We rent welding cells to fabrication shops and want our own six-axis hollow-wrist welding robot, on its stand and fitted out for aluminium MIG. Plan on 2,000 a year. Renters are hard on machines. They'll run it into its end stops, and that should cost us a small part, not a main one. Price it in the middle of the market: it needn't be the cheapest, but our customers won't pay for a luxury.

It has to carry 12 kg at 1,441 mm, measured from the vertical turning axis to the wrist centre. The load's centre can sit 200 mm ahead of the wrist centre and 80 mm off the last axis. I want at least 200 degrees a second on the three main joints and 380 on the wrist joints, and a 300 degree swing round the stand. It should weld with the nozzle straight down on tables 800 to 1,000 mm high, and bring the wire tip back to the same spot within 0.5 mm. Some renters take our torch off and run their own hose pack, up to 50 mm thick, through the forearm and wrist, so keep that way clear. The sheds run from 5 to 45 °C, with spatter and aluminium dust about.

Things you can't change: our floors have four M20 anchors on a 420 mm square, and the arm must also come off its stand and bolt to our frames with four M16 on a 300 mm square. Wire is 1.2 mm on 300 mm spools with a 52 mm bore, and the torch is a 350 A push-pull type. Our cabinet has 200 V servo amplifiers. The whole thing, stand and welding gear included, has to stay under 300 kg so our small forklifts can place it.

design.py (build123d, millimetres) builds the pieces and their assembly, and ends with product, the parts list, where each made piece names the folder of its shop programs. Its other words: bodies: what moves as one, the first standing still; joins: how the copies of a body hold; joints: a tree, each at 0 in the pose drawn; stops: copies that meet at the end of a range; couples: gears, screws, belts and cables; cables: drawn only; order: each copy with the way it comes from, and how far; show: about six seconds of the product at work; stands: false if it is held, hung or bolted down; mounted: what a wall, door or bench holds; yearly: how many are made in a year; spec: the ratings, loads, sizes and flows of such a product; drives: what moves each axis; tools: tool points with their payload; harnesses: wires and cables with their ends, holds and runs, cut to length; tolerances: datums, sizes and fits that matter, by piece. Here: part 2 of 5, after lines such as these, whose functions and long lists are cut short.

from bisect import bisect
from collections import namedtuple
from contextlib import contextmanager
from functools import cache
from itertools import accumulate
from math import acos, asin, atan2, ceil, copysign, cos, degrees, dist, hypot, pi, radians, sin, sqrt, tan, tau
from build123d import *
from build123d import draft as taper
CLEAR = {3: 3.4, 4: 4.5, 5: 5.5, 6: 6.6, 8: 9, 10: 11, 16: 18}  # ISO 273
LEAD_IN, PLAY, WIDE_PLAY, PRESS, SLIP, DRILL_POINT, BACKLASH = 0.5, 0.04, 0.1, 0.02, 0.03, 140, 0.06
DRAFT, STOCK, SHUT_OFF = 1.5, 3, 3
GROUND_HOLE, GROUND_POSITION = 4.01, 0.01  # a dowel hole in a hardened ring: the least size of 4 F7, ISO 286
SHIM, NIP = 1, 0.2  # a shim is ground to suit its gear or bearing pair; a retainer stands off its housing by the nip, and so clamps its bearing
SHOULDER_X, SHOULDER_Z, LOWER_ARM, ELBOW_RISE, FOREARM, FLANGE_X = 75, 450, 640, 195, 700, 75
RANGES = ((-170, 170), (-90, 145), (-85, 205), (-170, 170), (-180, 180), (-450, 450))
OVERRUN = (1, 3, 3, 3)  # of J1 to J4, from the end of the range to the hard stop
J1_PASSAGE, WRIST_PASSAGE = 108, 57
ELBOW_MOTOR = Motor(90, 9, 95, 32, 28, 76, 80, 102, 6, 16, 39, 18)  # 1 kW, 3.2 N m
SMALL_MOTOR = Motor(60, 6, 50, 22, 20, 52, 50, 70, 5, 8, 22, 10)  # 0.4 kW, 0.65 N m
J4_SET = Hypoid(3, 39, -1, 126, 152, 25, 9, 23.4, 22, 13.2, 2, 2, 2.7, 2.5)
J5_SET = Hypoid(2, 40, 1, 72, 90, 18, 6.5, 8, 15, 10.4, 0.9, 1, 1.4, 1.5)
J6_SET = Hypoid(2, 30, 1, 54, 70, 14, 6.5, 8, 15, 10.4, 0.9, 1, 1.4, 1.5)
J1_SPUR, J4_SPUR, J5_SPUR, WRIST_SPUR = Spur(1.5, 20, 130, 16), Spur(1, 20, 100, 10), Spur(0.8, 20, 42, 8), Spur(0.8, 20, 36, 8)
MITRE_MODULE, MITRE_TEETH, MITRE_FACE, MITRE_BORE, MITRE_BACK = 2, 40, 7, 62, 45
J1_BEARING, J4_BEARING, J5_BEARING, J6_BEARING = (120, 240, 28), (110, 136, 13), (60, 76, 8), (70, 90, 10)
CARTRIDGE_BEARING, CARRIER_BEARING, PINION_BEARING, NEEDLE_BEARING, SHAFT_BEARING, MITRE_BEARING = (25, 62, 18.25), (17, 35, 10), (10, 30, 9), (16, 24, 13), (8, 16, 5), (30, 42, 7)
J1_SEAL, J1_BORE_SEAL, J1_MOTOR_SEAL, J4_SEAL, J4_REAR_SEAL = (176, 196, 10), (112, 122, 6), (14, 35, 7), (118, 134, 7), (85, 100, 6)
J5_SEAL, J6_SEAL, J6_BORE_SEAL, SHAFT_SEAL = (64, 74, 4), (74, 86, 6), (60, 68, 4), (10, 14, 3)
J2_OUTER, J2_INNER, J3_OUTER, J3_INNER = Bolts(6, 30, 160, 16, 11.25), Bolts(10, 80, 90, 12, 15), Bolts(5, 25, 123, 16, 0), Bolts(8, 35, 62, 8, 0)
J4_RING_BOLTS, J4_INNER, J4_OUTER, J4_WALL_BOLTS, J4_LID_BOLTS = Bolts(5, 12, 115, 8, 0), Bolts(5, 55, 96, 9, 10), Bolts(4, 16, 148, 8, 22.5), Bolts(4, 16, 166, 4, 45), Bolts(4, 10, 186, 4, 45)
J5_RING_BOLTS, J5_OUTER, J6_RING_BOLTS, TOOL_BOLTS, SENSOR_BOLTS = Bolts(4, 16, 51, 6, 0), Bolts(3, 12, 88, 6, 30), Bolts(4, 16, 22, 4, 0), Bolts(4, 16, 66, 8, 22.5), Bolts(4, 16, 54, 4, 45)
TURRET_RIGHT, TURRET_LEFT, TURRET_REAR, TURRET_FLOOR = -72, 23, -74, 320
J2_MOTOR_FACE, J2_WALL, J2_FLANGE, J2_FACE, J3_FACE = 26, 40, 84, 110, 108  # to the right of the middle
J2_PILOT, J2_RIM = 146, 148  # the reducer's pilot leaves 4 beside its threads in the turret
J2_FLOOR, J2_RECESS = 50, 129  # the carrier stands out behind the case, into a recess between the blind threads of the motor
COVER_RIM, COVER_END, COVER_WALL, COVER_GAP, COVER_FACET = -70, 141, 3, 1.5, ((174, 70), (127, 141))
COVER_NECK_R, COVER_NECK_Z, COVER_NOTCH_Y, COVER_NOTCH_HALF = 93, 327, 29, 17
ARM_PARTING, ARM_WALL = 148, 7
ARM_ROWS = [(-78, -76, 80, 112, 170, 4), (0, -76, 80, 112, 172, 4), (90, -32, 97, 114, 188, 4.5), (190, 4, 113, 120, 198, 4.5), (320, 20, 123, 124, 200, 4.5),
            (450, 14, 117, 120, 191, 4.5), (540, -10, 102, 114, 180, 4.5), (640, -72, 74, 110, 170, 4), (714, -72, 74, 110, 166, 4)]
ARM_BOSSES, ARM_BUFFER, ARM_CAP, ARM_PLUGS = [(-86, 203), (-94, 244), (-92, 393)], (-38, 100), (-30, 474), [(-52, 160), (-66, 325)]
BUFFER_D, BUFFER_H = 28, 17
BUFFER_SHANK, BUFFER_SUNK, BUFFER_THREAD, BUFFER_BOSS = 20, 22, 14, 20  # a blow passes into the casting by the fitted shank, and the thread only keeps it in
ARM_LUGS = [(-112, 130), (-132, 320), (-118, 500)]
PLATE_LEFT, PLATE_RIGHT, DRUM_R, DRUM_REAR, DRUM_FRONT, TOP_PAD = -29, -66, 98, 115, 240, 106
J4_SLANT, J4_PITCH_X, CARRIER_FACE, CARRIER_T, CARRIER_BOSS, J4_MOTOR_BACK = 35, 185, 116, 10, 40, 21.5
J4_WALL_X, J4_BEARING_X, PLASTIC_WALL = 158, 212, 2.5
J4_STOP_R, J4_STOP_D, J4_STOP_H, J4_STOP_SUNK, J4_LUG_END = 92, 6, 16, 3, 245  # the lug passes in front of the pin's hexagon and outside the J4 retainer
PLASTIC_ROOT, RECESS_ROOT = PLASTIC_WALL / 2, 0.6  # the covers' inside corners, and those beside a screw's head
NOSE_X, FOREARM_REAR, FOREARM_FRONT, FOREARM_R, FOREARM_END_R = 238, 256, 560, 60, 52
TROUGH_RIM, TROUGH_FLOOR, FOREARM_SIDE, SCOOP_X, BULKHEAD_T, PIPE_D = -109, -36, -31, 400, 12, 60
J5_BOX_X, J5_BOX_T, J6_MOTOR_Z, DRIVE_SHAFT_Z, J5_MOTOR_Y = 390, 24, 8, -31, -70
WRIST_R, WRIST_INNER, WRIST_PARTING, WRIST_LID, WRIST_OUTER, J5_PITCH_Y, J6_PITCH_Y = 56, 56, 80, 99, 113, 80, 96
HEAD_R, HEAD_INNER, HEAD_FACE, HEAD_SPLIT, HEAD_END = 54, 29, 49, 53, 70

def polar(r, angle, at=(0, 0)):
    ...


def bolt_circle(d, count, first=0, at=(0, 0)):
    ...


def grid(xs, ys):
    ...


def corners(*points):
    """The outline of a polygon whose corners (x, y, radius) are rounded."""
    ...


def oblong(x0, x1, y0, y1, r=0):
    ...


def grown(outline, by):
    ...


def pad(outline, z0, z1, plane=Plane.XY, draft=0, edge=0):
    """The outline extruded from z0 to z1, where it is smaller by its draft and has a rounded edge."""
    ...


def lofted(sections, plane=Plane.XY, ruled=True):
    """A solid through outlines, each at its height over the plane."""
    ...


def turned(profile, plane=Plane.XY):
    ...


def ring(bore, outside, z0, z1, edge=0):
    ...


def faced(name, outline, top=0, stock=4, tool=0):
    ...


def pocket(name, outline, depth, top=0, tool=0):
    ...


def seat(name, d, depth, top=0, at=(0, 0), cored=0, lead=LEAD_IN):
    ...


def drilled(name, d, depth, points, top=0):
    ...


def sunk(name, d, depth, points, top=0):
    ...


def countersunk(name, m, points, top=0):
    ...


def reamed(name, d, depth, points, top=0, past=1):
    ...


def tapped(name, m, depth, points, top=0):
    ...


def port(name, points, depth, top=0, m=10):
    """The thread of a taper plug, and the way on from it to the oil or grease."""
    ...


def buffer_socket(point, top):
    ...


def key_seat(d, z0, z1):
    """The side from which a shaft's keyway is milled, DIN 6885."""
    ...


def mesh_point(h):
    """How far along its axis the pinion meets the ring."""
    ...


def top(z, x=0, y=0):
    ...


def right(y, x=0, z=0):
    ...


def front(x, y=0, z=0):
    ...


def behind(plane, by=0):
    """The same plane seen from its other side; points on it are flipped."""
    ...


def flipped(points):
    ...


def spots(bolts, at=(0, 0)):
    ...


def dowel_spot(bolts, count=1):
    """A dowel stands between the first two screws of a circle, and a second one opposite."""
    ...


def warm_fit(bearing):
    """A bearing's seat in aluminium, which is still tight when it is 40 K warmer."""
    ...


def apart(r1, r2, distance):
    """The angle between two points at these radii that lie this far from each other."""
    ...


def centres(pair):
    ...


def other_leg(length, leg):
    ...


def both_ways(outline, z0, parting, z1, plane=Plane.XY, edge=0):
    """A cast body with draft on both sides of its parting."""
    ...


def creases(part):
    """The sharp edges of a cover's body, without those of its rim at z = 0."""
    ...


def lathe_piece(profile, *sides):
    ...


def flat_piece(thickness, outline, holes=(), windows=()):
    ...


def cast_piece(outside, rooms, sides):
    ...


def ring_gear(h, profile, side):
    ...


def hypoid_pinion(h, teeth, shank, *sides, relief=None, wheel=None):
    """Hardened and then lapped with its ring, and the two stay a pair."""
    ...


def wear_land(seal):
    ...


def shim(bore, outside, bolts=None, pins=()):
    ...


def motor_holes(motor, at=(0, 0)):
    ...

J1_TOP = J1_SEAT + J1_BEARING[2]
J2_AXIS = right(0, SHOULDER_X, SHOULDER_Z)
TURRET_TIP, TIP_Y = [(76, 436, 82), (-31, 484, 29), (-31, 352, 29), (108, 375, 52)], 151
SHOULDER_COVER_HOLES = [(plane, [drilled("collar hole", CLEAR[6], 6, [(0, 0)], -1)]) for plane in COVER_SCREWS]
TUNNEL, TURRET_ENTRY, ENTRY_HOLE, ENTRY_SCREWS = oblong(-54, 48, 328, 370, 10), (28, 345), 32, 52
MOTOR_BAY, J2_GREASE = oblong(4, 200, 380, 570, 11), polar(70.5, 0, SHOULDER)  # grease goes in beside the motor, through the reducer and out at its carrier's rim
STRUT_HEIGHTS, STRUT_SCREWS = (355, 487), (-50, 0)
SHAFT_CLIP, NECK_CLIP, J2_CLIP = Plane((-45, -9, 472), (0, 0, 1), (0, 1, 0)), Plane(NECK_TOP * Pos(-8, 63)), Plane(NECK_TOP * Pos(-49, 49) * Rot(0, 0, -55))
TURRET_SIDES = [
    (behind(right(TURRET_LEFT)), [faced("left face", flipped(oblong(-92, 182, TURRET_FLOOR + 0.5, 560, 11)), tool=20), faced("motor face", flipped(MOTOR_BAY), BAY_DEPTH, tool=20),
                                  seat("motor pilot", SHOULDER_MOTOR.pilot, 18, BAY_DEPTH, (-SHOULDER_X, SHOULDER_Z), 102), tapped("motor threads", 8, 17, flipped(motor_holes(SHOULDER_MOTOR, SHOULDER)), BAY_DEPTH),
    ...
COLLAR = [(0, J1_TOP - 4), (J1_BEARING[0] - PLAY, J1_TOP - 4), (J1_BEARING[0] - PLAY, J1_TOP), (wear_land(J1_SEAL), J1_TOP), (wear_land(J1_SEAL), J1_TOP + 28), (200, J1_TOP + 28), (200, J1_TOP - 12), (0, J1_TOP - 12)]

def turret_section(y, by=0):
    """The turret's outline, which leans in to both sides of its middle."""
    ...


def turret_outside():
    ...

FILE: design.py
def turret_rooms():
    cored, behind_it = J2_PILOT - 2 * STOCK, J2_RECESS - 2 * STOCK
    shaft, lightener = corners((-52, 350, 7), (12, 350, 7), (12, 370, 7), (-12, 370, 12), (-12, 522, 7), (-52, 518, 7)), corners((66, 330, 7), (124, 331, 7), (148, 366, 7), (66, 366, 7))
    recess = lambda outline: both_ways(grown(outline, 0.5), -56, -TURRET_LEFT - 1, 44, right(0), 3)
    chamber = turned([(0, 20), (104, 20), (104, J2_WALL + STOCK), (behind_it, J2_WALL + STOCK), (behind_it, J2_FLOOR + STOCK), (cored, J2_FLOOR + STOCK), (cored, 72), (cored - 2, 105), (0, 105)], J2_AXIS) + both_ways(grown(MOTOR_BAY, 2), -44, 0, J2_MOTOR_FACE - STOCK, right(0))
    with BuildPart() as way:
        add(pad([(0, 0, 51)], J1_TOP - 40, 360, edge=10))
        add([*both_ways(grown(TUNNEL, 1.5), -56, -TURRET_LEFT, 58, right(0), 6), *both_ways([(*TURRET_ENTRY, ENTRY_HOLE / 2 + 0.4)], 15, -TURRET_RIGHT, 105, right(0))])
        add(recess(shaft))
        add(pad(oblong(-9, 9, -14, 9, 5), -37, 0, SHAFT_CLIP, DRAFT), mode=Mode.SUBTRACT)
    return [chamber, way.part, Part() + recess(lightener)]


def make_turret():
    return cast_piece(turret_outside(), [*turret_rooms(), turned(COLLAR)], TURRET_SIDES)


def shoulder_cover_body(inset):
    (x0, y0), (x1, y1), by = *COVER_FACET, COVER_WALL + COVER_GAP - inset
    with BuildPart() as p:
        add(lofted([(-COVER_RIM, turret_section(0, by + 1.3)), (0, turret_section(0, by)), (-TIP_Y, turret_section(TIP_Y, by))], right(0)))
        split(bisect_by=Plane((x0, y0, 0), z_dir=(y1 - y0, x0 - x1, 0)).offset(-inset), keep=Keep.BOTTOM)
        split(bisect_by=right(COVER_END - inset), keep=Keep.TOP)
        fillet([e for f in p.faces().filter_by(GeomType.PLANE) if f.normal_at().Y > 0.4 for e in f.edges()], 22 - inset)
    return p.part


def shoulder_cover_openings():
    """The cover is open round the turret's neck and the pads of the spool bracket. Each opening widens toward the rim, for the mould's shut-off"""
    (low, high), lean = STRUT_HEIGHTS, tan(radians(SHUT_OFF))
    edge = lambda y, z, side=1: (y, z + side * lean * (COVER_NOTCH_Y - y))
    with BuildPart() as neck:
        add(pad([(0, 0, COVER_NECK_R), (0, -100, COVER_NECK_R + 100 * lean)], 300, 340))
        add(pad(corners((-80, 300), (100, 300), edge(100, COVER_NECK_Z), edge(-80, COVER_NECK_Z)), -100, 100, front(0)), mode=Mode.INTERSECT)
        fillet(neck.faces().sort_by(Axis.Z)[-1].edges(), COVER_WALL / 2)
    feet = [(-80, TURRET_FLOOR), (COVER_NOTCH_Y, TURRET_FLOOR)], [edge(-80, high - COVER_NOTCH_HALF, -1), (COVER_NOTCH_Y, high - COVER_NOTCH_HALF, 4)]
    return [neck.part, *[pad(corners(*foot, (COVER_NOTCH_Y, z + COVER_NOTCH_HALF, 4), edge(-80, z + COVER_NOTCH_HALF)), -90, -60, front(0)) for foot, z in zip(feet, (low, high))]]


def make_shoulder_cover():
    return cast_piece(shoulder_cover_body(0), [shoulder_cover_body(COVER_WALL), *shoulder_cover_openings()], SHOULDER_COVER_HOLES)


# ---------------------------------------------------------------- lower arm
def section(x, y0, y1, z0, z1, n, slope):
    """The arm's outline across its length at x: n is how full it is. Both halves lean in from the parting by slope."""
    y, half, halves = (y0 + y1) / 2, (y1 - y0) / 2, []
    for high in (z1 - ARM_PARTING, z0 - ARM_PARTING):
        lean, turns = min(slope * abs(high), 0.6 * half), [k * pi / 400 for k in range(401)]
        rise = [abs(sin(t)) ** (2 / n) if 0 < k < 400 else 0 for k, t in enumerate(turns)]
        fine = [Vector(x, y + (half - lean * r) * copysign(abs(cos(t)) ** (2 / n), cos(t)), ARM_PARTING + high * r) for t, r in zip(turns, rise)]
        run = [0, *accumulate((b - a).length for a, b in zip(fine, fine[1:]))]
        marks = [(bisect(run, s := run[-1] * k / 12) - 1, s) for k in range(1, 12)]
        points = [fine[0], *(fine[i] + (fine[i + 1] - fine[i]) * ((s - run[i]) / (run[i + 1] - run[i])) for i, s in marks), fine[-1]]
        ways = [Vector(0, -lean, way * high).normalized() * (run[-1] / 12) for way in (1, -1)]
        halves.append(Edge.make_spline(points, ways, parameters=list(range(13)), scale=False))
    return Wire(halves)


def barrel(row, depth):
    """Rows that close an end round its joint's axis."""
    x, y0, y1, z0, z1, n = row
    y, rows = (y0 + y1) / 2, []
    for f in (0.12, 0.2, 0.3, 0.4, 0.5, 0.6, 0.7, 0.8, 0.87, 0.93, 0.97):
        full = 1 - (1 - f) ** 4 * 0.6
        rows.append((x + depth * (1 - sqrt(1 - f * f)), y + (y0 - y) * f, y + (y1 - y) * f, *[ARM_PARTING + (z - ARM_PARTING) * full for z in (z0, z1)], n))
    return rows


def even(rows, count=40):
    """Rows at even steps, on curves that pass through the given ones and never overshoot them."""
    steps = [hypot(b[0] - a[0], max(abs(v - u) for u, v in zip(a[1:5], b[1:5]))) for a, b in zip(rows, rows[1:])]
    rates = [[(v - u) / h for u, v in zip(a, b)] for a, b, h in zip(rows, rows[1:], steps)]
    slopes = [rates[0], *([2 * p * q / (p + q) if p * q > 0 else 0 for p, q in zip(a, b)] for a, b in zip(rates, rates[1:])), rates[-1]]
    out = []
    for i in range(count):
        s, k = i * sum(steps) / (count - 1), 0
        while k < len(steps) - 1 and s > steps[k]:
            s, k = s - steps[k], k + 1
        t, h = s / steps[k], steps[k]
        out.append([(1 + 2 * t) * (1 - t) ** 2 * a + t * (1 - t) ** 2 * h * p + t * t * (3 - 2 * t) * b + t * t * (t - 1) * h * q for a, b, p, q in zip(rows[k], rows[k + 1], slopes[k], slopes[k + 1])])
    return out


def arm_body(rows):
    rows = even(barrel(rows[0], rows[1][0] - rows[0][0]) + rows[1:-1] + barrel(rows[-1], rows[-2][0] - rows[-1][0])[::-1])
    near = [(rows[max(k - 1, 0)], rows[min(k + 1, len(rows) - 1)]) for k in range(len(rows))]
    steep = [min(hypot(1, max(abs(b[1] - a[1]), abs(b[2] - a[2])) / (b[0] - a[0])), 4) for a, b in near]
    along = Plane((0, 0, 0), (0, 0, 1), (0, -1, 0))
    return Solid.make_loft([along * section(*r, tan(radians(DRAFT)) * s) for r, s in zip(rows, steep)])


ARM_ROOM_ROWS = [(-66, -64, 68, 135, 163, 3), (0, -64, 68, 136, 165, 3), (52, -46, 80, 136, 173, 3.8), *[(x, y0 + ARM_WALL, y1 - ARM_WALL, max(z0 + ARM_WALL + 2, 127), z1 - ARM_WALL, n) for x, y0, y1, z0, z1, n in ARM_ROWS[2:-2]],
                 (640, -56, 57, 128, 162, 3), (694, -56, 57, 128, 156, 3)]
ELBOW = (0, LOWER_ARM)
BOSS_FACE, PLUG_D, PLUG_FLOORS, LUG_FACE, CAP_D, CAP_FLOOR = 114, 40, (123, 128), 160, 30, 127
# The buffer on the elbow meets either end of a lug beyond J3's range.
J3_STOP_CIRCLE, J3_LUG_R, J3_LUG_END = 90, 12, 84
J3_LUG = [(*polar(J3_STOP_CIRCLE, end + side * (OVERRUN[2] + apart(J3_STOP_CIRCLE, J3_STOP_CIRCLE, J3_LUG_R + BUFFER_D / 2)), ELBOW), J3_LUG_R + 1) for side, end in zip((-1, 1), RANGES[2])]
ARM_SIDES = [
    (behind(right(0)), [seat("J2 face", 156, 4, J2_FACE - 4, cored=50, lead=0), seat("J3 face", 144, 4, J3_FACE - 4, ELBOW, 70, 0), seat("J2 pilot", 64, 6, J2_FACE, cored=50), seat("J3 pilot", 94, 5, J3_FACE, ELBOW, 70),
                        *[seat("core plug seat", PLUG_D, 8, floor - 8, at, 28, 0) for at, floor in zip(flipped(ARM_PLUGS), PLUG_FLOORS[::-1])], seat("cap seat", CAP_D, 11, CAP_FLOOR - 11, flipped([ARM_CAP])[0], lead=0),
                        *[seat("boss face", 26, 4, BOSS_FACE - 4, at, lead=0) for at in flipped(ARM_BOSSES)], seat("buffer face", 2 * BUFFER_BOSS + 4, 4, BOSS_FACE - 4, flipped([ARM_BUFFER])[0], lead=0),
                        tapped("J2 threads", 10, 20, flipped(spots(J2_INNER)), J2_FACE), tapped("J3 threads", 5, 15, flipped(spots(J3_OUTER, ELBOW)), J3_FACE),
                        tapped("boss threads", 6, 9, flipped(ARM_BOSSES), BOSS_FACE), *buffer_socket(flipped([ARM_BUFFER])[0], BOSS_FACE),
                        reamed("dowel hole", 8, 9, flipped(dowel_spot(J2_INNER)), J2_FACE)]),
    (right(-LUG_FACE), [tapped("clip threads", 5, 10, ARM_LUGS)])]


@cache
def arm_outside():
    side = right(0)
    with BuildPart() as p:
        add(arm_body(ARM_ROWS))
        add([pad([(0, 0, 72)], ARM_PARTING - 8, J2_FACE - STOCK, side, DRAFT), pad([(*ELBOW, 68.7)], ARM_PARTING, J3_FACE - STOCK, side, DRAFT)], clean=False)
        add([pad([(*at, 13)], ARM_PARTING - 12, BOSS_FACE - 2, side, 5) for at in ARM_BOSSES], clean=False)
        add([pad([(*ARM_BUFFER, BUFFER_BOSS + 2)], ARM_PARTING - 12, BOSS_FACE - 2, side, 5), pad(J3_LUG, 126, J3_LUG_END, side, DRAFT, 2)], clean=False)
        for x, z in ARM_LUGS:
            with BuildPart(mode=Mode.PRIVATE) as lug:
                add(both_ways(oblong(x - 9, x + 24, z - 14, z + 14, 6), ARM_PARTING - 10, ARM_PARTING + 0.3, LUG_FACE, side, 2))
            add(lug.part, clean=False)
    return p.part


@cache
def arm_room():
    with BuildPart() as p:
        add(arm_body(ARM_ROOM_ROWS))
        add([pad([(*at, r)], ARM_PARTING - 3, 80, right(0), DRAFT) for at, r in (((0, 0), 28), (ELBOW, 40), (ARM_CAP, 11), *[(at, 16) for at in ARM_PLUGS])], clean=False)
        add(pad([(*ARM_BUFFER, BUFFER_BOSS + 3)], BOSS_FACE, BOSS_FACE + 48, right(0), 11), mode=Mode.SUBTRACT, clean=False)
    return p.part


def make_lower_arm():
    return cast_piece(arm_outside(), [arm_room()], ARM_SIDES)


# ---------------------------------------------------------------- elbow and J4
J4_AXIS = front(0, 0, ELBOW_RISE)
FLANK = Plane((J4_PITCH_X - J4_SET.height, 0, ELBOW_RISE), (-1, 0, 0), (0, *polar(1, -J4_SLANT)))
CARRIER = FLANK.offset(CARRIER_FACE)
J4_PINION_AT = (0, J4_SET.offset)
J4_MOTOR_AT = (J4_MOTOR_BACK, J4_SET.offset - other_leg(centres(J4_SPUR), J4_MOTOR_BACK))
CARRIER_CORNERS = [(60, 96), (-36, 94), (-62, 62), (-62, -30), (-30, -70), (60, -72)]
CARRIER_OUTLINE = corners(*[(*p, 7) for p in CARRIER_CORNERS])
CARRIER_SCREWS, CARRIER_DOWELS, J4_COVER_SCREWS = [(48, 82), (-30, 80), (-52, -10), (-34, -52)], [(10, 85), (-42, -32)], [(-50, 45), (50, 58)]
ELBOW_PLATE = [(0, 0, 69), *corners((0, -69), (62, -69, 40), (182, 22, 30), (234, 80, 10), (238, 150, 5), (122, 150, 5), (122, 70, 1), (0, 70))[1:-1]]
J3_COVER_SCREWS, ELBOW_ENTRY, TRAY_SCREWS, STRUT_SCREW, J4_OIL = [(25, 62), (25, -62), (137, 3)], (160, 44), [(-34, 286), (34, 286)], (32, 87), (186, 70)
WRIST_LINE_HOLE, PORT_PLATE_SCREWS, AIR_PORTS = (136, 24), [(72, -48), (208, 66)], [(104, -56), (163, -21)]
J3_BUFFER_FACE, J3_SCREW_SEAT, J3_GREASE_Y, J4_DRAIN, J4_DRAIN_Y = 80, 20, -41, (186, 122), -70
J3_GREASE = behind(top(-69, 0, J3_GREASE_Y))  # grease goes in below the motor, through the reducer and out at its case's flange
WHEEL_DRAIN = tuple(J4_AXIS.to_local_coords(CARRIER.from_local_coords((0, -22, -8))))[:2]
J3_WASHER_FLAT = 4, [(0, 0, 39)], [(0, 0, 46)] + [(*p, CLEAR[8]) for p in spots(J3_INNER)]
ELBOW_SIDES = [
    (behind(right(PLATE_LEFT)), [faced("motor face", flipped(corners((-84, -84, 11), (160, -84, 11), (160, 44, 11), (106, 60, 3), (106, 84, 11), (-84, 84, 11))), tool=20), seat("motor pilot", ELBOW_MOTOR.pilot, J3_SCREW_SEAT, cored=30),
                                 seat("cable way", 40, 20, -4, flipped([ELBOW_ENTRY])[0], lead=0), drilled("reducer screw holes", CLEAR[8], 20, spots(J3_INNER), J3_SCREW_SEAT), tapped("motor threads", 6, 14, motor_holes(ELBOW_MOTOR)), tapped("cover threads", 4, 10, flipped(J3_COVER_SCREWS))]),
    (right(PLATE_RIGHT), [seat("reducer pilot", 94, 2, cored=30), seat("cable hole", ENTRY_HOLE, 41, at=ELBOW_ENTRY, lead=0), reamed("dowel holes", 8, 9, dowel_spot(J3_INNER, 2), 2),
                          seat("buffer face", 2 * BUFFER_BOSS + 2, STOCK + 1, -J3_BUFFER_FACE - PLATE_RIGHT - STOCK - 1, (J3_STOP_CIRCLE, 0), lead=0), *buffer_socket((J3_STOP_CIRCLE, 0), -J3_BUFFER_FACE - PLATE_RIGHT),
                          sunk("plug seat", 15, 14, [J4_DRAIN], J4_DRAIN_Y - PLATE_RIGHT - 14), *port("oil drain", [J4_DRAIN], 54, J4_DRAIN_Y - PLATE_RIGHT),
                          tapped("cable entry threads", 5, 10, bolt_circle(ENTRY_SCREWS, 2, 45, ELBOW_ENTRY)), tapped("port plate threads", 5, 10, PORT_PLATE_SCREWS)]),
    (behind(J4_AXIS, DRUM_REAR), [faced("rear face", corners((-168, -140, 11), (4, -140, 11), (4, -103, 3), (114, -103, 11), (114, 124, 11), (-168, 124, 11)), stock=6, tool=20), seat("cable chamber", 176, J4_WALL_X - DRUM_REAR, cored=144), seat("gear chamber", 156, 48, J4_WALL_X - DRUM_REAR, cored=116, lead=0),
                                  tapped("partition threads", 4, 10, spots(J4_WALL_BOLTS), J4_WALL_X - DRUM_REAR), tapped("lid threads", 4, 10, spots(J4_LID_BOLTS)),
                                  tapped("feeder bracket threads", 6, 14, [(-y, z - ELBOW_RISE) for y, z in TRAY_SCREWS + [STRUT_SCREW]])]),
    (J4_AXIS.offset(DRUM_FRONT), [faced("front face", [(0, -10, 112)], stock=5, tool=20), seat("bearing seat", warm_fit(J4_BEARING), DRUM_FRONT - J4_BEARING_X, cored=116), seat("shoulder", 128, 8, DRUM_FRONT - J4_BEARING_X - 1, cored=116, lead=0),
                                  tapped("retainer threads", 4, 13, spots(J4_OUTER)), *port("wheel drain", [WHEEL_DRAIN], 48),
                                  sunk("stop pin seat", 20, J4_STOP_SUNK, [(J4_STOP_R, 0)]), tapped("stop pin thread", 8, 14, [(J4_STOP_R, 0)], J4_STOP_SUNK)]),
    (top(ELBOW_RISE + TOP_PAD), [faced("equipment face", oblong(DRUM_REAR, 200, -40, 40), stock=6), sunk("plug seat", 15, 24, [J4_OIL], 22), tapped("oil port", 10, 12, [J4_OIL], 46), drilled("oil way", 6, 36, [J4_OIL], 46), tapped("equipment threads", 6, 10, grid((135, 170), (-18, 18)))]),
    (behind(top(60)), [drilled("cable hole", 25, 58, flipped([WRIST_LINE_HOLE]))]),
    (J3_GREASE, [*port("grease inlet", [(0, 0)], 31), tapped("equipment threads", 6, 9, grid((-20, -44), [-9]))]),
    (CARRIER, [faced("carrier face", grown(CARRIER_OUTLINE, 6)), pocket("wheel pocket", [(*J4_PINION_AT, 53), (*J4_MOTOR_AT, 16)], 15), sunk("pinion way", 26, 44, [J4_PINION_AT], 14),
               tapped("carrier threads", 5, 12, CARRIER_SCREWS), reamed("dowel holes", 6, 9, CARRIER_DOWELS)])]


@cache
def elbow_outside():
    """Drum, crest, gear flank, web and plate."""
    drum = lambda inset: [(0, ELBOW_RISE, DRUM_R - inset), (-52 + inset / 3, 80 + 1.6 * inset, 12), (44 - inset, 80 + 1.6 * inset, 10)]
    crest = lambda high, half: corners((-half - 36, 250), (half + 36, 250), (half, ELBOW_RISE + high, 5), (-half, ELBOW_RISE + high, 5))
    flank = lambda more: corners(*[(a + (10 if a > 0 else -more), v, 7) for a, v in CARRIER_CORNERS])
    x0, x1, lean = DRUM_REAR - 5.5, DRUM_FRONT + 4.5, 160 * tan(radians(1.1))
    with BuildPart() as p:
        add(lofted([(x0 - 1, drum(0)), (205, drum(2)), (x1 + 1, drum(17))], front(0)))
        add(lofted([(x0 - 2, crest(TOP_PAD + STOCK + 1, 31)), (183, crest(TOP_PAD + STOCK + 1, 29)), (DRUM_FRONT - 2, crest(80, 20))], front(0)))
        add(lofted([(0, flank(3)), (CARRIER_FACE + STOCK, flank(0))], FLANK))
        with BuildPart():
            add(both_ways(corners((x0 - 3, 65.5), (208, 67, 8), (241, 100, 8), (241, 128), (x0 - 3, 128)), -100, 0, -PLATE_LEFT, right(0)))
            split(bisect_by=CARRIER.offset(STOCK), keep=Keep.BOTTOM)
        add(lofted([(y, oblong(x0 + by, x1 - by, 0, ELBOW_RISE + TOP_PAD + STOCK - by)) for y, by in ((-160, lean), (0, 0), (160, lean))], right(0)), mode=Mode.INTERSECT)
        add(pad(ELBOW_PLATE, -PLATE_LEFT - STOCK, -PLATE_RIGHT, right(0), 1.1))
        add(pad([(J3_STOP_CIRCLE, 0, BUFFER_BOSS)], -PLATE_RIGHT, J3_BUFFER_FACE + STOCK, right(0), 3))
    return p.part


def elbow_rooms():
    return [turned([(0, 80), (170, 80), (170, J4_WALL_X - STOCK), (150, J4_WALL_X - STOCK), (150, 203), (122, 203), (122, 275), (0, 275)], J4_AXIS),
            pad(corners((62, 18, 6), (116, 18, 6), (100, 46, 6), (62, 46, 6)), 20, -PLATE_RIGHT - 10, right(0), 2, 3), pad([(0, 0, 18)], 20, 90, right(0), 1.1)]


def make_elbow():
    return cast_piece(elbow_outside(), elbow_rooms(), ELBOW_SIDES)


J4_RING = [(106, SHIM - 14, LEAD_IN), (140, SHIM - 14, LEAD_IN), (140, -10), (J4_SET.outside, -10, 1), (J4_SET.outside, J4_SET.top), (J4_SET.inside, J4_SET.top), (J4_SET.inside, -8), (106, -8)]
J4_RING_SIDE = top(0), [drilled("screw holes", CLEAR[5], 7, spots(J4_RING_BOLTS), 8)]
J4_HUB = [(81, 146, 0.3), (J4_REAR_SEAL[0] - 2.4, 146), (J4_REAR_SEAL[0], 150.5), (J4_REAR_SEAL[0], 193), (106 - PLAY, 193, LEAD_IN), (106 - PLAY, 199), (125, 199, LEAD_IN), (125, 207, LEAD_IN), (118, 207),
          (118, J4_BEARING_X - SHIM), (J4_BEARING[0] + PRESS, J4_BEARING_X - SHIM), (J4_BEARING[0] + PRESS, NOSE_X, LEAD_IN), (86 - PLAY, NOSE_X), (86 - PLAY, NOSE_X + 3, LEAD_IN), (81, NOSE_X + 3, 1.5)]
J4_SHIM, J4_PRELOAD_SHIM = shim(106, 125, J4_RING_BOLTS), shim(J4_BEARING[0], 118)  # the second is ground to preload the pair with 1.5 kN as it sits in its press fits: the forearm seats on the hub, and the inner rings stay apart
J4_HUB_SIDE = top(NOSE_X), [drilled("screw holes", CLEAR[5], 46, spots(J4_INNER)), reamed("dowel hole", 6, 9, dowel_spot(J4_INNER))]
J4_HUB_BACK = behind(top(199)), [tapped("ring threads", 5, 9.6, spots(J4_RING_BOLTS))]
J4_RETAINER = [(128, NOSE_X), (J4_BEARING[1] - 2 * WIDE_PLAY, NOSE_X, LEAD_IN), (J4_BEARING[1] - 2 * WIDE_PLAY, DRUM_FRONT + NIP), (162, DRUM_FRONT + NIP), (162, 251, 2), (J4_SEAL[1], 251, LEAD_IN), (J4_SEAL[1], 243), (128, 243)]
J4_RETAINER_SIDE = top(251), [sunk("screw heads", 7.5, 5, spots(J4_OUTER)), drilled("screw holes", CLEAR[4], 12, spots(J4_OUTER))]
J4_PARTITION = [(88, J4_WALL_X - 8, LEAD_IN), (176 - WIDE_PLAY, J4_WALL_X - 8, LEAD_IN), (176 - WIDE_PLAY, J4_WALL_X, LEAD_IN), (J4_REAR_SEAL[1], J4_WALL_X, LEAD_IN), (J4_REAR_SEAL[1], J4_WALL_X - 6), (88, J4_WALL_X - 6)]
J4_PARTITION_SIDE = top(J4_WALL_X), [drilled("screw holes", CLEAR[4], 9, spots(J4_WALL_BOLTS))]
LID_EARS = [(y, z - ELBOW_RISE) for y, z in reversed(TRAY_SCREWS)]
ELBOW_LID_FLAT = 2, [(0, 0, DRUM_R), *[(*p, 8) for p in LID_EARS]], [(*p, CLEAR[4]) for p in spots(J4_LID_BOLTS)] + [(*p, CLEAR[6]) for p in LID_EARS] + [(0, 0, PIPE_D + 1)]
J4_FACE = round(CARRIER_FACE - mesh_point(J4_SET), 2)
J4_TEETH, J4_WHEEL, J4_RELIEF = (-9, 9), (J4_SPUR, J4_FACE - 12, J4_FACE - 2), (13.4, 16, J4_FACE + 25, J4_FACE + 27)
J4_SHANK = [(J4_SET.tip, 20), (J4_SET.tip, J4_WHEEL[1]), (102, J4_WHEEL[1]), (102, J4_WHEEL[2]), (23, J4_WHEEL[2]), (23, J4_FACE + 1), (17 + PRESS / 2, J4_FACE + 1), (17 + PRESS / 2, J4_FACE + 25, 0.3),
            (15, J4_FACE + 25), (15, J4_FACE + 33, 0.8), (0, J4_FACE + 33)]
CARRIER_SIDES = [
    (behind(top(0)), [faced("joint face", flipped(grown(CARRIER_OUTLINE, 2))), seat("inner bearing seat", CARRIER_BEARING[1] - PRESS, 11, at=J4_PINION_AT), sunk("shaft way", 30, 8, [J4_PINION_AT], 10),
                      drilled("screw holes", CLEAR[5], 15, flipped(CARRIER_SCREWS)), reamed("dowel holes", 6, 14, flipped(CARRIER_DOWELS))]),
    (top(CARRIER_T), [faced("boss", [(*J4_PINION_AT, 25)], CARRIER_T - CARRIER_BOSS), seat("outer bearing seat", CARRIER_BEARING[1] - PRESS, CARRIER_BOSS - 17, CARRIER_T - CARRIER_BOSS, J4_PINION_AT), seat("motor pilot", SMALL_MOTOR.pilot, 4, at=J4_MOTOR_AT), sunk("gear hole", 24, 8, [J4_MOTOR_AT], 3),
                      tapped("motor threads", 5, 12, motor_holes(SMALL_MOTOR, J4_MOTOR_AT)), tapped("cover threads", 4, 7, J4_COVER_SCREWS)])]


def carrier_casting():
    with BuildPart() as p:
        add(pad(CARRIER_OUTLINE, -STOCK, CARRIER_T, draft=DRAFT))
        add(pad([(*J4_PINION_AT, 23.5)], CARRIER_T, CARRIER_BOSS + STOCK, draft=DRAFT))
    return p.part


def make_j4_carrier():
    return cast_piece(carrier_casting(), [], CARRIER_SIDES)


def make_j4_ring():
    return ring_gear(J4_SET, J4_RING, J4_RING_SIDE)


def make_j4_pinion():
    return hypoid_pinion(J4_SET, J4_TEETH, J4_SHANK, relief=J4_RELIEF, wheel=J4_WHEEL)


def make_j4_hub():
    return lathe_piece(J4_HUB, J4_HUB_SIDE, J4_HUB_BACK)


def make_j4_retainer():
    return lathe_piece(J4_RETAINER, J4_RETAINER_SIDE)


def make_j4_partition():
    return lathe_piece(J4_PARTITION, J4_PARTITION_SIDE)

PORT_PLATE_FLAT = 4, corners((66, -90, 6), (182, -30, 6), (172, -4, 4), (250, 46, 6), (238, 90, 6), (204, 80, 6), (180, 18, 6), (136, 3, 6), (58, -45, 6)), [(*p, CLEAR[5]) for p in PORT_PLATE_SCREWS] + [(*p, CLEAR[10]) for p in AIR_PORTS] + [(228, 46, 9)]


def make_port_plate():
    """Carries the two air couplings, which the welding set leaves capped; their hoses are left out"""
    return flat_piece(*PORT_PLATE_FLAT)


def make_j3_washer():
    """Spreads the load of the reducer's screws over the casting."""
    return flat_piece(*J3_WASHER_FLAT)


def make_elbow_lid():
    return flat_piece(*ELBOW_LID_FLAT)


# The facets of the black cover, each through three points, anticlockwise from outside
J4_COVER_H = 102
J4_FACETS = [((0, 94, 22), (0, 0, J4_COVER_H), (50, 0, J4_COVER_H)), ((-62, 0, 14), (-36, 0, J4_COVER_H), (-62, 50, 14)), ((-61, 62, 17), (-41, 18, 86), (-22, 94, 22)), ((-62, -27, 14), (-29, -70, 14), (-14, -62, J4_COVER_H))]
# Each motor cover has a notch in its rim, and presses a split grommet into it.
NOTCH, GROMMET_L, GROMMET_BORE, GROMMET_Z = corners((-10, 0), (10, 0), (9, 18, 6), (-9, 18, 6)), 12, 7.5, 9
J4_GROMMET, J3_GROMMET = Pos(-15, -67), Pos(-117.5, 23.5) * Rot(0, 0, -118)


def notch(grommet):
    return pad(NOTCH, -GROMMET_L, GROMMET_L, right(0)).moved(grommet)


def j4_cover_body(inset):
    with BuildPart() as p:
        add(pad(grown(CARRIER_OUTLINE, -0.4 - inset), 0, J4_COVER_H - inset, draft=DRAFT))
        for a, b, c in J4_FACETS:
            split(bisect_by=Plane(a, z_dir=(Vector(b) - Vector(a)).cross(Vector(c) - Vector(a))).offset(-inset), keep=Keep.BOTTOM)
        if not inset:
            fillet(creases(p.part), PLASTIC_ROOT + PLASTIC_WALL)
        add([pad([(x, y, 6 + inset), (1.5 * x, y, 6 + inset)], J4_COVER_H, PLASTIC_WALL - inset, draft=1, edge=0 if inset else RECESS_ROOT) for x, y in J4_COVER_SCREWS], mode=Mode.SUBTRACT)
        fillet(creases(p.part), PLASTIC_ROOT)
    return p.part


def j4_cover_openings():
    return [notch(J4_GROMMET), *[pad([(*at, CLEAR[4] / 2)], 0, PLASTIC_WALL) for at in J4_COVER_SCREWS]]


def make_j4_cover():
    return cast_piece(j4_cover_body(0), [j4_cover_body(PLASTIC_WALL), *j4_cover_openings()], [])


J3_COVER_H = 169
J3_COVER_FOOT = flipped(corners((-54, -55, 16), (60, -55, 20), (134, 2, 14), (106, 55, 14), (-54, 55, 16)))
J3_COVER_CROWN = flipped(corners((-50, -51, 12), (52, -51, 12), (74, -6, 12), (62, 48, 12), (-50, 48, 12)))


def j3_cover_body(inset):
    with BuildPart() as p:
        add(lofted([(0, grown(J3_COVER_FOOT, -inset)), (J3_COVER_H - inset, grown(J3_COVER_CROWN, -inset))]))
        fillet(p.faces().sort_by(Axis.Z)[-1].edges(), 8 - inset)
        for x, y in flipped(J3_COVER_SCREWS) * (not inset):
            add(pad([(x, y, 6), (x * 0.75, y * 0.75, 9)], 0, PLASTIC_WALL, draft=DRAFT))
    return p.part


def j3_cover_openings():
    return [notch(J3_GROMMET), *[pad([(*at, CLEAR[4] / 2)], 0, PLASTIC_WALL) for at in flipped(J3_COVER_SCREWS)]]


def make_j3_cover():
    return cast_piece(j3_cover_body(0), [j3_cover_body(PLASTIC_WALL), *j3_cover_openings()], [])


# ---------------------------------------------------------------- forearm
J5_PINION_AT, J6_PINION_AT = (-J5_PITCH_Y - J5_SET.height, -J5_SET.offset), (J6_SET.height - J6_PITCH_Y, J6_SET.offset)
J6_MOTOR_AT = (J6_PINION_AT[0] + other_leg(centres(WRIST_SPUR), J6_MOTOR_Z - J6_PINION_AT[1]), J6_MOTOR_Z)
DRIVE_SHAFT_AT = (J5_PINION_AT[0] + other_leg(centres(WRIST_SPUR), DRIVE_SHAFT_Z - J5_PINION_AT[1]), DRIVE_SHAFT_Z)
J5_MOTOR_AT = (J5_MOTOR_Y, DRIVE_SHAFT_Z + other_leg(centres(J5_SPUR), J5_MOTOR_Y - DRIVE_SHAFT_AT[0]))
WRIST_SCREWS, WRIST_BACK_SCREWS, WRIST_DOWELS = grid([-36.5], (-42, -21, 0, 21, 42)), grid([-103], (-36, 36)), [(-58, 43), (-52, -42)]
J5_BOX_SCREW, J5_BOX_FITTED, FOREARM_BOSS = [(J5_BOX_X + 6, 28)], grid([J5_BOX_X + 6], (-44.5, 40)), (274, 0)  # two fitted screws locate the box
FOREARM_COVER_SCREWS = grid((285, 470), (-54, 54)) + grid([554], (-26, 26))
FOREARM_CLIPS, EARTH_SPOT, EARTH_SEAT = [(316, -50, 47), (440, -90, 47)], (344, 47), -48
FOREARM_EARTH = right(EARTH_SEAT, *EARTH_SPOT)
# A lug on the forearm's rear meets either side of J4's stop pin; its flanks lie along radii.
J4_LUG_HALF = radians(180 - RANGES[3][1] - OVERRUN[3]) - asin(J4_STOP_D / 2 / J4_STOP_R)
J4_LUG = corners(*[(y, side * y * tan(J4_LUG_HALF), 2) for y, side in ((TROUGH_RIM - STOCK, -1), (TROUGH_RIM - STOCK, 1), (-84, 1), (-84, -1))])
BULKHEAD_X, PIPE_END = FOREARM_FRONT - BULKHEAD_T, (PIPE_D - 0.3, SCOOP_X - 20, SCOOP_X)
SCOOP_CUT = corners((406, 70), (462, -6, 90), (530, FOREARM_SIDE, 60), (580, FOREARM_SIDE), (580, 70))
FOREARM_SIDES = [
    (right(TROUGH_RIM), [faced("cover face", oblong(J4_LUG_END - 2, FOREARM_FRONT + 6, -64, 64)), pocket("motor face", oblong(BULKHEAD_X - 22, BULKHEAD_X, -46.5, 46.5, 8.2), TROUGH_FLOOR - TROUGH_RIM - 1),
                         pocket("gear box pad", oblong(374, 424, -53, 53, 8.2), 4, TROUGH_FLOOR - TROUGH_RIM - 5), tapped("gear box thread", 6, 11, J5_BOX_SCREW, TROUGH_FLOOR - TROUGH_RIM - 1),
                         reamed("fitted screw seats", 6, 5, J5_BOX_FITTED, TROUGH_FLOOR - TROUGH_RIM - 1, past=0.1), tapped("fitted screw threads", 5, 15, J5_BOX_FITTED, TROUGH_FLOOR - TROUGH_RIM - 1),
                         tapped("cover threads", 4, 10, FOREARM_COVER_SCREWS), *[tapped("clip thread", 5, 10, [(x, z)], y - TROUGH_RIM) for x, y, z in FOREARM_CLIPS],
                         sunk("earth seat", 12, 3, [EARTH_SPOT], EARTH_SEAT - TROUGH_RIM - 3), tapped("earth thread", 5, 12, [EARTH_SPOT], EARTH_SEAT - TROUGH_RIM)]),
    (behind(front(NOSE_X)), [faced("nose", [(0, 0, 64)]), seat("hub pilot", 86, 4, cored=74), seat("pipe seat", PIPE_END[0] - 3 * PRESS, 20, SCOOP_X - NOSE_X - 18, cored=PIPE_D - 4, lead=0),
                             tapped("hub threads", 5, 12, flipped(spots(J4_INNER))), reamed("dowel hole", 6, 9, flipped(dowel_spot(J4_INNER)))]),
    (front(FOREARM_FRONT), [faced("wrist face", oblong(-116, -26, -56, 56)), seat("motor pilot", SMALL_MOTOR.pilot, BULKHEAD_T + 1, at=J6_MOTOR_AT),
                            seat("shaft bearing seat", SHAFT_BEARING[1] - PRESS / 2, 6, at=DRIVE_SHAFT_AT), seat("seal seat", SHAFT_SEAL[1], 5, 6, DRIVE_SHAFT_AT, lead=0.3),
                            drilled("shaft way", 12, 14, [DRIVE_SHAFT_AT]), drilled("screw holes", CLEAR[5], 13, WRIST_BACK_SCREWS),
                            tapped("motor threads", 5, 14, motor_holes(SMALL_MOTOR, J6_MOTOR_AT)), tapped("wrist threads", 5, 11.5, WRIST_SCREWS), reamed("dowel holes", 6, 8, WRIST_DOWELS)]),
    (behind(right(FOREARM_R + 0.5)), [tapped("equipment thread", 6, 7, flipped([FOREARM_BOSS]))])]
NOSE_LAND = ring(wear_land(J4_SEAL), 130, NOSE_X - 4, FOREARM_REAR - 2)


@cache
def forearm_outside():
    shape = lambda r: [(0, 0, r - 0.5), (TROUGH_RIM - STOCK, r + 1.5, 0), (TROUGH_RIM - STOCK, -r - 1.5, 0)]
    with BuildPart() as p:
        add(lofted([(FOREARM_REAR, shape(FOREARM_R)), (480, shape(FOREARM_R)), (545, shape(FOREARM_END_R)), (FOREARM_FRONT + STOCK, shape(FOREARM_END_R))], front(0)))
        add(turned([(0, NOSE_X - STOCK), (123, NOSE_X - STOCK), (123, FOREARM_REAR - 1), (116, FOREARM_REAR + 8), (0, FOREARM_REAR + 8)], front(0)))
        add(pad(SCOOP_CUT, -70, 70), mode=Mode.SUBTRACT)
        add(pad([(*FOREARM_BOSS, 11)], -50, -FOREARM_R - 0.5, right(0), 5, 1))
        add(pad(J4_LUG, FOREARM_REAR + 2, J4_LUG_END, front(0)))
    return p.part


def forearm_rooms():
    inside = FOREARM_R - 6
    trough = corners((263, -inside, 6), (480, -inside, 50), (BULKHEAD_X - 2, -45.5, 9), (BULKHEAD_X - 2, 45.5, 9), (480, inside, 50), (263, inside, 6))
    with BuildPart() as room:
        add(pad(trough, 140, -TROUGH_FLOOR, right(0)))
        add(pad([(0, 0, inside - 1), (-44, inside - 0.5, 0), (-44, 0.5 - inside, 0)], 269, SCOOP_X - 16, front(0)))
        add(pad([(0, 0, 40.5)], 205, 270, front(0)))
        add(pad([(0, 0, 41), (-44, 41.5, 0), (-44, -41.5, 0)], 263, 270, front(0)))
        add(pad([(0, 0, PIPE_D / 2 - 2)], 380, SCOOP_X + 1, front(0)))
        add([pad([(*at, 5)], 141, 30, right(0)) for at in FOREARM_COVER_SCREWS[:4]], mode=Mode.SUBTRACT)
        add([pad([(x, z, 6), (x, z + 10, 8)], -y, 0.5, right(0)) for x, y, z in FOREARM_CLIPS], mode=Mode.SUBTRACT)
        add(pad([(0, 0, 5.5), (0, 10, 7)], 2, -47.5, FOREARM_EARTH), mode=Mode.SUBTRACT)
        add(pad([(*FOREARM_BOSS, 8)], -47, -FOREARM_R, right(0)), mode=Mode.SUBTRACT)
        add(pad(oblong(SCOOP_X - 16, 411, -52, 52, 2), 30, -TROUGH_FLOOR + STOCK, right(0)), mode=Mode.SUBTRACT)
    scoop = pad([(0, 0, inside), (FOREARM_SIDE + 24, 29.8, 24), (FOREARM_SIDE + 24, -29.8, 24)], 600, SCOOP_X, front(0))
    return [room.part, scoop]


def make_forearm():
    return cast_piece(forearm_outside(), [*forearm_rooms(), turned(NOSE_LAND, front(0))], FOREARM_SIDES)


FOREARM_COVER = corners((FOREARM_REAR + 1, -61, 10), (480, -61, 60), (FOREARM_FRONT - 0.5, -52, 6), (FOREARM_FRONT - 0.5, 52, 6), (480, 61, 60), (FOREARM_REAR + 1, 61, 10))
FOREARM_COVER_H, GASKET_GAP = 9, 1
GASKET_EDGE = [(263, -55, 4), (273, -55, 3), (281, -49, 4), (289, -49, 4), (297, -55, 3), (458, -55, 3), (466, -49, 4), (474, -49, 4), (482, -54.5, 3), (549, -47, 4)]
GASKET_FLAT = 1.5, FOREARM_COVER, [(*p, CLEAR[4]) for p in FOREARM_COVER_SCREWS], [corners(*GASKET_EDGE, *[(x, -z, r) for x, z, r in GASKET_EDGE[::-1]])]


def make_forearm_gasket():
    """Closed-cell EPDM, which the cover squeezes by a third."""
    return flat_piece(*GASKET_FLAT)


def forearm_cover_body(inset):
    with BuildPart() as p:
        add(pad(grown(FOREARM_COVER, -inset), 0, FOREARM_COVER_H - inset, draft=3, edge=4.5 - inset))
        for x, z in FOREARM_COVER_SCREWS:
            out = (x + 20, z) if x > 500 else (x, z * 1.4)
            add(pad([(x, z, 4.5 + inset), (*out, 4.5 + inset)], FOREARM_COVER_H + 1, PLASTIC_WALL - inset, draft=3, edge=0 if inset else RECESS_ROOT), mode=Mode.SUBTRACT)
        if inset:
            fillet(creases(p.part), PLASTIC_ROOT)
    return p.part


def forearm_cover_openings():
    return [pad([(*at, CLEAR[4] / 2)], 0, PLASTIC_WALL) for at in FOREARM_COVER_SCREWS]


def make_forearm_cover():
    return cast_piece(forearm_cover_body(0), [forearm_cover_body(PLASTIC_WALL), *forearm_cover_openings()], [])


PIPE_X = (DRUM_REAR - 5, SCOOP_X)
PIPE_NOSE = [PIPE_END[:2], (PIPE_END[0], SCOOP_X - 2), (PIPE_END[0] - 0.6, SCOOP_X)]
PIPE_EDGES = [[(WRIST_PASSAGE + 0.8, SCOOP_X), (WRIST_PASSAGE, SCOOP_X - 0.4)], [(WRIST_PASSAGE, PIPE_X[0] + 0.4), (WRIST_PASSAGE + 0.8, PIPE_X[0])], [(PIPE_D - 0.6, PIPE_X[0]), (PIPE_D, PIPE_X[0] + 0.3)]]


def make_forearm_pipe():
    return lathe_piece([*sum(PIPE_EDGES, []), (PIPE_D, PIPE_END[1]), *PIPE_NOSE])


J5_BOX = oblong(-102, TROUGH_FLOOR - 1, -52, 46, 3)
J5_LID_SCREWS, J5_BOX_FILLER = [(-92, -45), (-45, -45), (-70, 12)], (J5_BOX_X + 18, -24)
J5_BOX_SIDES = [
    (top(J5_BOX_T), [pocket("gear pocket", [(*DRIVE_SHAFT_AT, 18.1), (*J5_MOTOR_AT, 10.5)], 13), seat("bearing seat", SHAFT_BEARING[1] - PRESS / 2, 5, 13, DRIVE_SHAFT_AT), sunk("shaft end room", 13, 1.5, [DRIVE_SHAFT_AT], 17.5),
                     tapped("lid threads", 3, 8, J5_LID_SCREWS)]),
    (behind(top(0)), [seat("motor pilot", SMALL_MOTOR.pilot, 3.5, at=flipped([J5_MOTOR_AT])[0]), sunk("gear hole", 20, 9, flipped([J5_MOTOR_AT]), 3), tapped("motor threads", 5, 12, flipped(motor_holes(SMALL_MOTOR, J5_MOTOR_AT)))]),
    (Plane((-102, 0, -J5_BOX_X), (0, 0, 1), (-1, 0, 0)), [sunk("screw heads", 10.5, 9, J5_BOX_SCREW + J5_BOX_FITTED), drilled("screw hole", CLEAR[6], 66, J5_BOX_SCREW),
                                                          reamed("fitted screw holes", 6, 66, J5_BOX_FITTED), *port("grease port", [J5_BOX_FILLER], 22, m=6)])]
J5_BOX_LID_FLAT = 4, oblong(-98, -39, -51.5, 18, 4), [(*p, CLEAR[3]) for p in J5_LID_SCREWS]
J5_BOX_LID_SIDE = top(4), [reamed("seal seat", SHAFT_SEAL[1], 6, [DRIVE_SHAFT_AT])]
SHAFT_WHEEL_X, WRIST_GEAR_X, SHAFT_END, SHAFT_TRACK = J5_BOX_X + 13, FOREARM_FRONT + 1, SHAFT_BEARING[0] + 0.008, SHAFT_SEAL[0] - 0.08  # the pressed end is m5, the seals' track h11
SHAFT_NOSE = SHAFT_BEARING[0] - 0.01  # g6: the front bearing floats on it, and so goes in with no force on the rear one
DRIVE_SHAFT = [(0, J5_BOX_X + 6), (SHAFT_END, J5_BOX_X + 6, 0.3), (SHAFT_END, SHAFT_WHEEL_X + 8), (SHAFT_TRACK, SHAFT_WHEEL_X + 8), (SHAFT_TRACK, FOREARM_FRONT - 7.5), (9.2, FOREARM_FRONT - 6),
               (SHAFT_NOSE, FOREARM_FRONT - 6), (SHAFT_NOSE, FOREARM_FRONT + 15, 0.3), (0, FOREARM_FRONT + 15)]
DRIVE_SHAFT_KEYS = [(8, x + 1, x + 7) for x in (SHAFT_WHEEL_X, WRIST_GEAR_X)]


def make_j5_gear_box():
    return cast_piece(pad(J5_BOX, 0, J5_BOX_T), [], J5_BOX_SIDES)


def make_j5_box_lid():
    return cast_piece(flat_piece(*J5_BOX_LID_FLAT), [], [J5_BOX_LID_SIDE])


def make_drive_shaft():
    return lathe_piece(DRIVE_SHAFT, *[key_seat(*key) for key in DRIVE_SHAFT_KEYS])


# ---------------------------------------------------------------- wrist; the gearcase and the head have the wrist centre as their origin
WRIST_REAR, SPUR_ROOM, NEEDLE_REAR, PINION_BORE = FOREARM_FRONT - FOREARM, 16, 63, 77
KEEPER_SCREWS, WRIST_LID_SCREWS, HEAD_SCREWS = [(-101, -3), (-88, -38), (-70, -5), (-86, 34)], bolt_circle(102, 6, 30), [polar(47.5, a) for a in (80, 115, 150, 210, 245, 280)]
SPUR_POCKET = [(*J6_PINION_AT, 16.5), (-97.6, -3, 8.5), (*J5_PINION_AT, 16.5), (-88, -35, 8.5), (*DRIVE_SHAFT_AT, 10.5), (*J6_MOTOR_AT, 10.5), (-86, 31, 8.5)]
WRIST_PINIONS, PAIR_REAR, PAIR_FRONT = [J5_PINION_AT, J6_PINION_AT], SPUR_ROOM - NIP + SHIM, SPUR_ROOM - NIP + SHIM + 2 * PINION_BEARING[2]
PINION_SHIM = shim(23, PINION_BEARING[1] - 0.3)  # each is ground until it stands proud of its seat by the nip, so that the keeper clamps both pairs alike
GEARCASE_SIDES = [
    (behind(right(-WRIST_INNER)), [faced("inner face", oblong(-70, 84, -70, 70, 11), tool=20), pocket("screw face", oblong(108, -WRIST_REAR - 10, -66, 66, 8.2), 13, -27.5), seat("retainer seat", 100, 6 + NIP, cored=56),
                                   seat("bearing seat", warm_fit(J5_BEARING), J5_BEARING[2] - NIP, 6 + NIP, cored=56), seat("shoulder", 71, 5, 13, cored=56, lead=0), tapped("retainer threads", 3, 7.5, spots(J5_OUTER), 6)]),
    (right(-WRIST_LID), [faced("lid face", oblong(-58, 70, -70, 70, 11), stock=6, tool=20), seat("gear chamber", 93, 26, cored=56, lead=0), tapped("lid threads", 3, 8, WRIST_LID_SCREWS)]),
    (behind(front(WRIST_REAR)), [faced("joint face", oblong(26, 116, -56, 56)), pocket("spur pocket", flipped(SPUR_POCKET), SPUR_ROOM, tool=16),
                                 *[seat("bearing pair seat", warm_fit(PINION_BEARING), PAIR_FRONT - SPUR_ROOM, SPUR_ROOM, at, lead=0.3) for at in flipped(WRIST_PINIONS)],
                                 *[seat("relief", NEEDLE_BEARING[1] + 1, NEEDLE_REAR - PAIR_FRONT, PAIR_FRONT, at, lead=0) for at in flipped(WRIST_PINIONS)],
                                 *[seat("needle bearing seat", NEEDLE_BEARING[1] - 2 * PRESS, PINION_BORE - NEEDLE_REAR, NEEDLE_REAR, at, lead=0.3) for at in flipped(WRIST_PINIONS)],
                                 sunk("pinion ways", 17, 26, flipped(WRIST_PINIONS), PINION_BORE),
                                 drilled("screw holes", CLEAR[5], 11, flipped(WRIST_SCREWS)), tapped("back threads", 5, 10, flipped(WRIST_BACK_SCREWS)),
                                 tapped("keeper threads", 4, 12, flipped(KEEPER_SCREWS), SPUR_ROOM), reamed("dowel holes", 6, 9, flipped(WRIST_DOWELS))])]


@cache
def gearcase_outside():
    side, x0, half = right(0), WRIST_REAR - STOCK, FOREARM_END_R + 1
    block = lambda x1, inset: oblong(x0 + inset, x1, inset - half, half - inset, 3)
    with BuildPart() as p:
        add(both_ways([(0, 0, WRIST_R), (x0 + 3, half - 3, 3), (x0 + 3, 3 - half, 3)], WRIST_INNER - 2, WRIST_PARTING, WRIST_LID + 2, side))
        blend = corners((x0, -60), (-70, -60), (-70, -WRIST_INNER), (-84, -WRIST_INNER, 14), (-99, -42, 26), (x0, -42))
        add(lofted([(WRIST_INNER - 2, block(-78, 0.8)), (42, block(-78, 1.2))], side) & pad(blend, -half, half))
        add(lofted([(42, block(-127, 1.2)), (-FOREARM_SIDE - 1, block(-128, 1.6))], side))
        add(lofted([(WRIST_LID + 2, block(-54, 0.7)), (WRIST_OUTER, oblong(x0 + 1.2, -72, 10 - half, half - 10, 3))], side))
        add([pad([(0, 0, r)], z, WRIST_PARTING, side, 3) for r, z in ((32, WRIST_INNER - 2), (32, WRIST_LID + 7))], mode=Mode.SUBTRACT)
    return p.part


def make_wrist_gearcase():
    return cast_piece(gearcase_outside(), [], GEARCASE_SIDES)


WRIST_LID_PROFILE = [(0, 6), (88, 6), (92, -2), (2 * WRIST_R - 1, -2), (2 * WRIST_R - 2, 6), (90, 12), (0, 13)]
WRIST_OIL = (-30, 0)
WRIST_LID_SIDES = [(behind(top(0)), [faced("joint face", [(0, 0, WRIST_R + 2)])]),
                   (top(6), [sunk("screw heads", 6, 8, WRIST_LID_SCREWS, -8), sunk("plug seat", 15, 3, [WRIST_OIL], -8.5)]),
                   (top(6), [drilled("screw holes", CLEAR[3], 7, WRIST_LID_SCREWS), tapped("oil port", 10, 9, [WRIST_OIL], -5.5)])]
KEEPER_FLAT = 5, [(*J6_PINION_AT, 15.5), (*KEEPER_SCREWS[0], 4.7), (*J5_PINION_AT, 15.5), (*KEEPER_SCREWS[1], 5), (*KEEPER_SCREWS[2], 5), (*KEEPER_SCREWS[3], 5)], [(*p, 23) for p in WRIST_PINIONS]
KEEPER_SIDE = behind(top(0)), [drilled("screw holes", CLEAR[4], 6, flipped(KEEPER_SCREWS)), countersunk("screw heads", 4, flipped(KEEPER_SCREWS))]
J5_RETAINER = [(J5_SEAL[1], WRIST_INNER, LEAD_IN), (100 - PLAY, WRIST_INNER), (100 - PLAY, 62, LEAD_IN), (71, 62), (71, 60), (J5_SEAL[1], 60)]
J5_RETAINER_SIDE = behind(top(WRIST_INNER)), [drilled("screw holes", CLEAR[3], 7, spots(J5_OUTER)), countersunk("screw heads", 3, spots(J5_OUTER))]
MITRE_SEAT = MITRE_BEARING[1] - PRESS / 2
J5_DOWELS, J6_DOWELS = dowel_spot(J5_RING_BOLTS, 2), dowel_spot(J6_RING_BOLTS, 2)  # they carry the rings' torque and keep the zero; their holes in the rings are ground after hardening
J5_HUB = [(MITRE_SEAT, 47, LEAD_IN), (84 - PLAY, 47, LEAD_IN), (84 - PLAY, HEAD_FACE), (104, HEAD_FACE), (104, 55.4, LEAD_IN), (J5_SEAL[0], 55.4), (J5_SEAL[0], 60), (J5_SEAL[0] - 1.2, 62), (J5_BEARING[0] + PRESS / 2, 62),
          (J5_BEARING[0] + PRESS / 2, 68, LEAD_IN), (MITRE_SEAT, 68, LEAD_IN), (MITRE_SEAT, 61), (38, 61), (38, 54), (MITRE_SEAT, 54)]
J5_HUB_SIDES = [(top(68), [tapped("ring threads", 4, 10, spots(J5_RING_BOLTS)), reamed("dowel holes", 4, 5, J5_DOWELS), tapped("head threads", 4, 8, HEAD_SCREWS, 12.6)])]
# The J5 ring stops short of its hub, and so clamps the bearing's inner ring through the shim.
J5_BACK, J5_PILOT, J6_SEAT = 70 + SHIM - J5_PITCH_Y, 68.5 - J5_PITCH_Y, J6_PITCH_Y + 2 - SHIM
J5_RING = [(39, J5_PILOT), (J5_BEARING[0] - PLAY, J5_PILOT, 0.3), (J5_BEARING[0] - PLAY, J5_BACK), (66, J5_BACK), (66, -6.4), (J5_SET.outside, -6.4, LEAD_IN), (J5_SET.outside, J5_SET.top),
           (J5_SET.inside, J5_SET.top), (J5_SET.inside, -2.5), (60, -2.5), (60, -4), (39, -4)]
J5_RING_SIDE = top(0), [drilled("screw holes", CLEAR[4], 9, spots(J5_RING_BOLTS), 4), drilled("dowel holes", GROUND_HOLE, 9, J5_DOWELS, 4)]
J6_RING = [(12, -7, 0.3), (J6_SET.outside, -7, LEAD_IN), (J6_SET.outside, J6_SET.top), (J6_SET.inside, J6_SET.top), (J6_SET.inside, -2), (12, -2, LEAD_IN)]
J6_RING_SIDE = behind(top(-7)), [drilled("screw holes", CLEAR[4], 6, spots(J6_RING_BOLTS)), countersunk("screw heads", 4, spots(J6_RING_BOLTS)), drilled("dowel holes", GROUND_HOLE, 6, J6_DOWELS)]
J5_SHIM, J6_SHIM, MITRE_SHIM = shim(J5_BEARING[0], 66), shim(12, 34, J6_RING_BOLTS, J6_DOWELS), shim(MITRE_BORE, 68)
MITRE_SHAFT = [(0, 37), (MITRE_BORE + 2 * PRESS, 37, 0.3), (MITRE_BORE + 2 * PRESS, MITRE_BACK), (68, MITRE_BACK), (68, 46.4), (34, 46.4), (34, 47), (MITRE_BEARING[0] + PRESS / 2, 47),
               (MITRE_BEARING[0] + PRESS / 2, J6_SEAT, LEAD_IN), (12 - PLAY, J6_SEAT), (12 - PLAY, J6_SEAT + 5, LEAD_IN), (0, J6_SEAT + 5)]
MITRE_KEY = (MITRE_BORE, MITRE_BACK - 7.2, MITRE_BACK - 1.2)
MITRE_SHAFT_SIDES = [(top(J6_SEAT), [tapped("ring threads", 4, 12, spots(J6_RING_BOLTS)), reamed("dowel holes", 4, 5, J6_DOWELS)]), key_seat(*MITRE_KEY)]
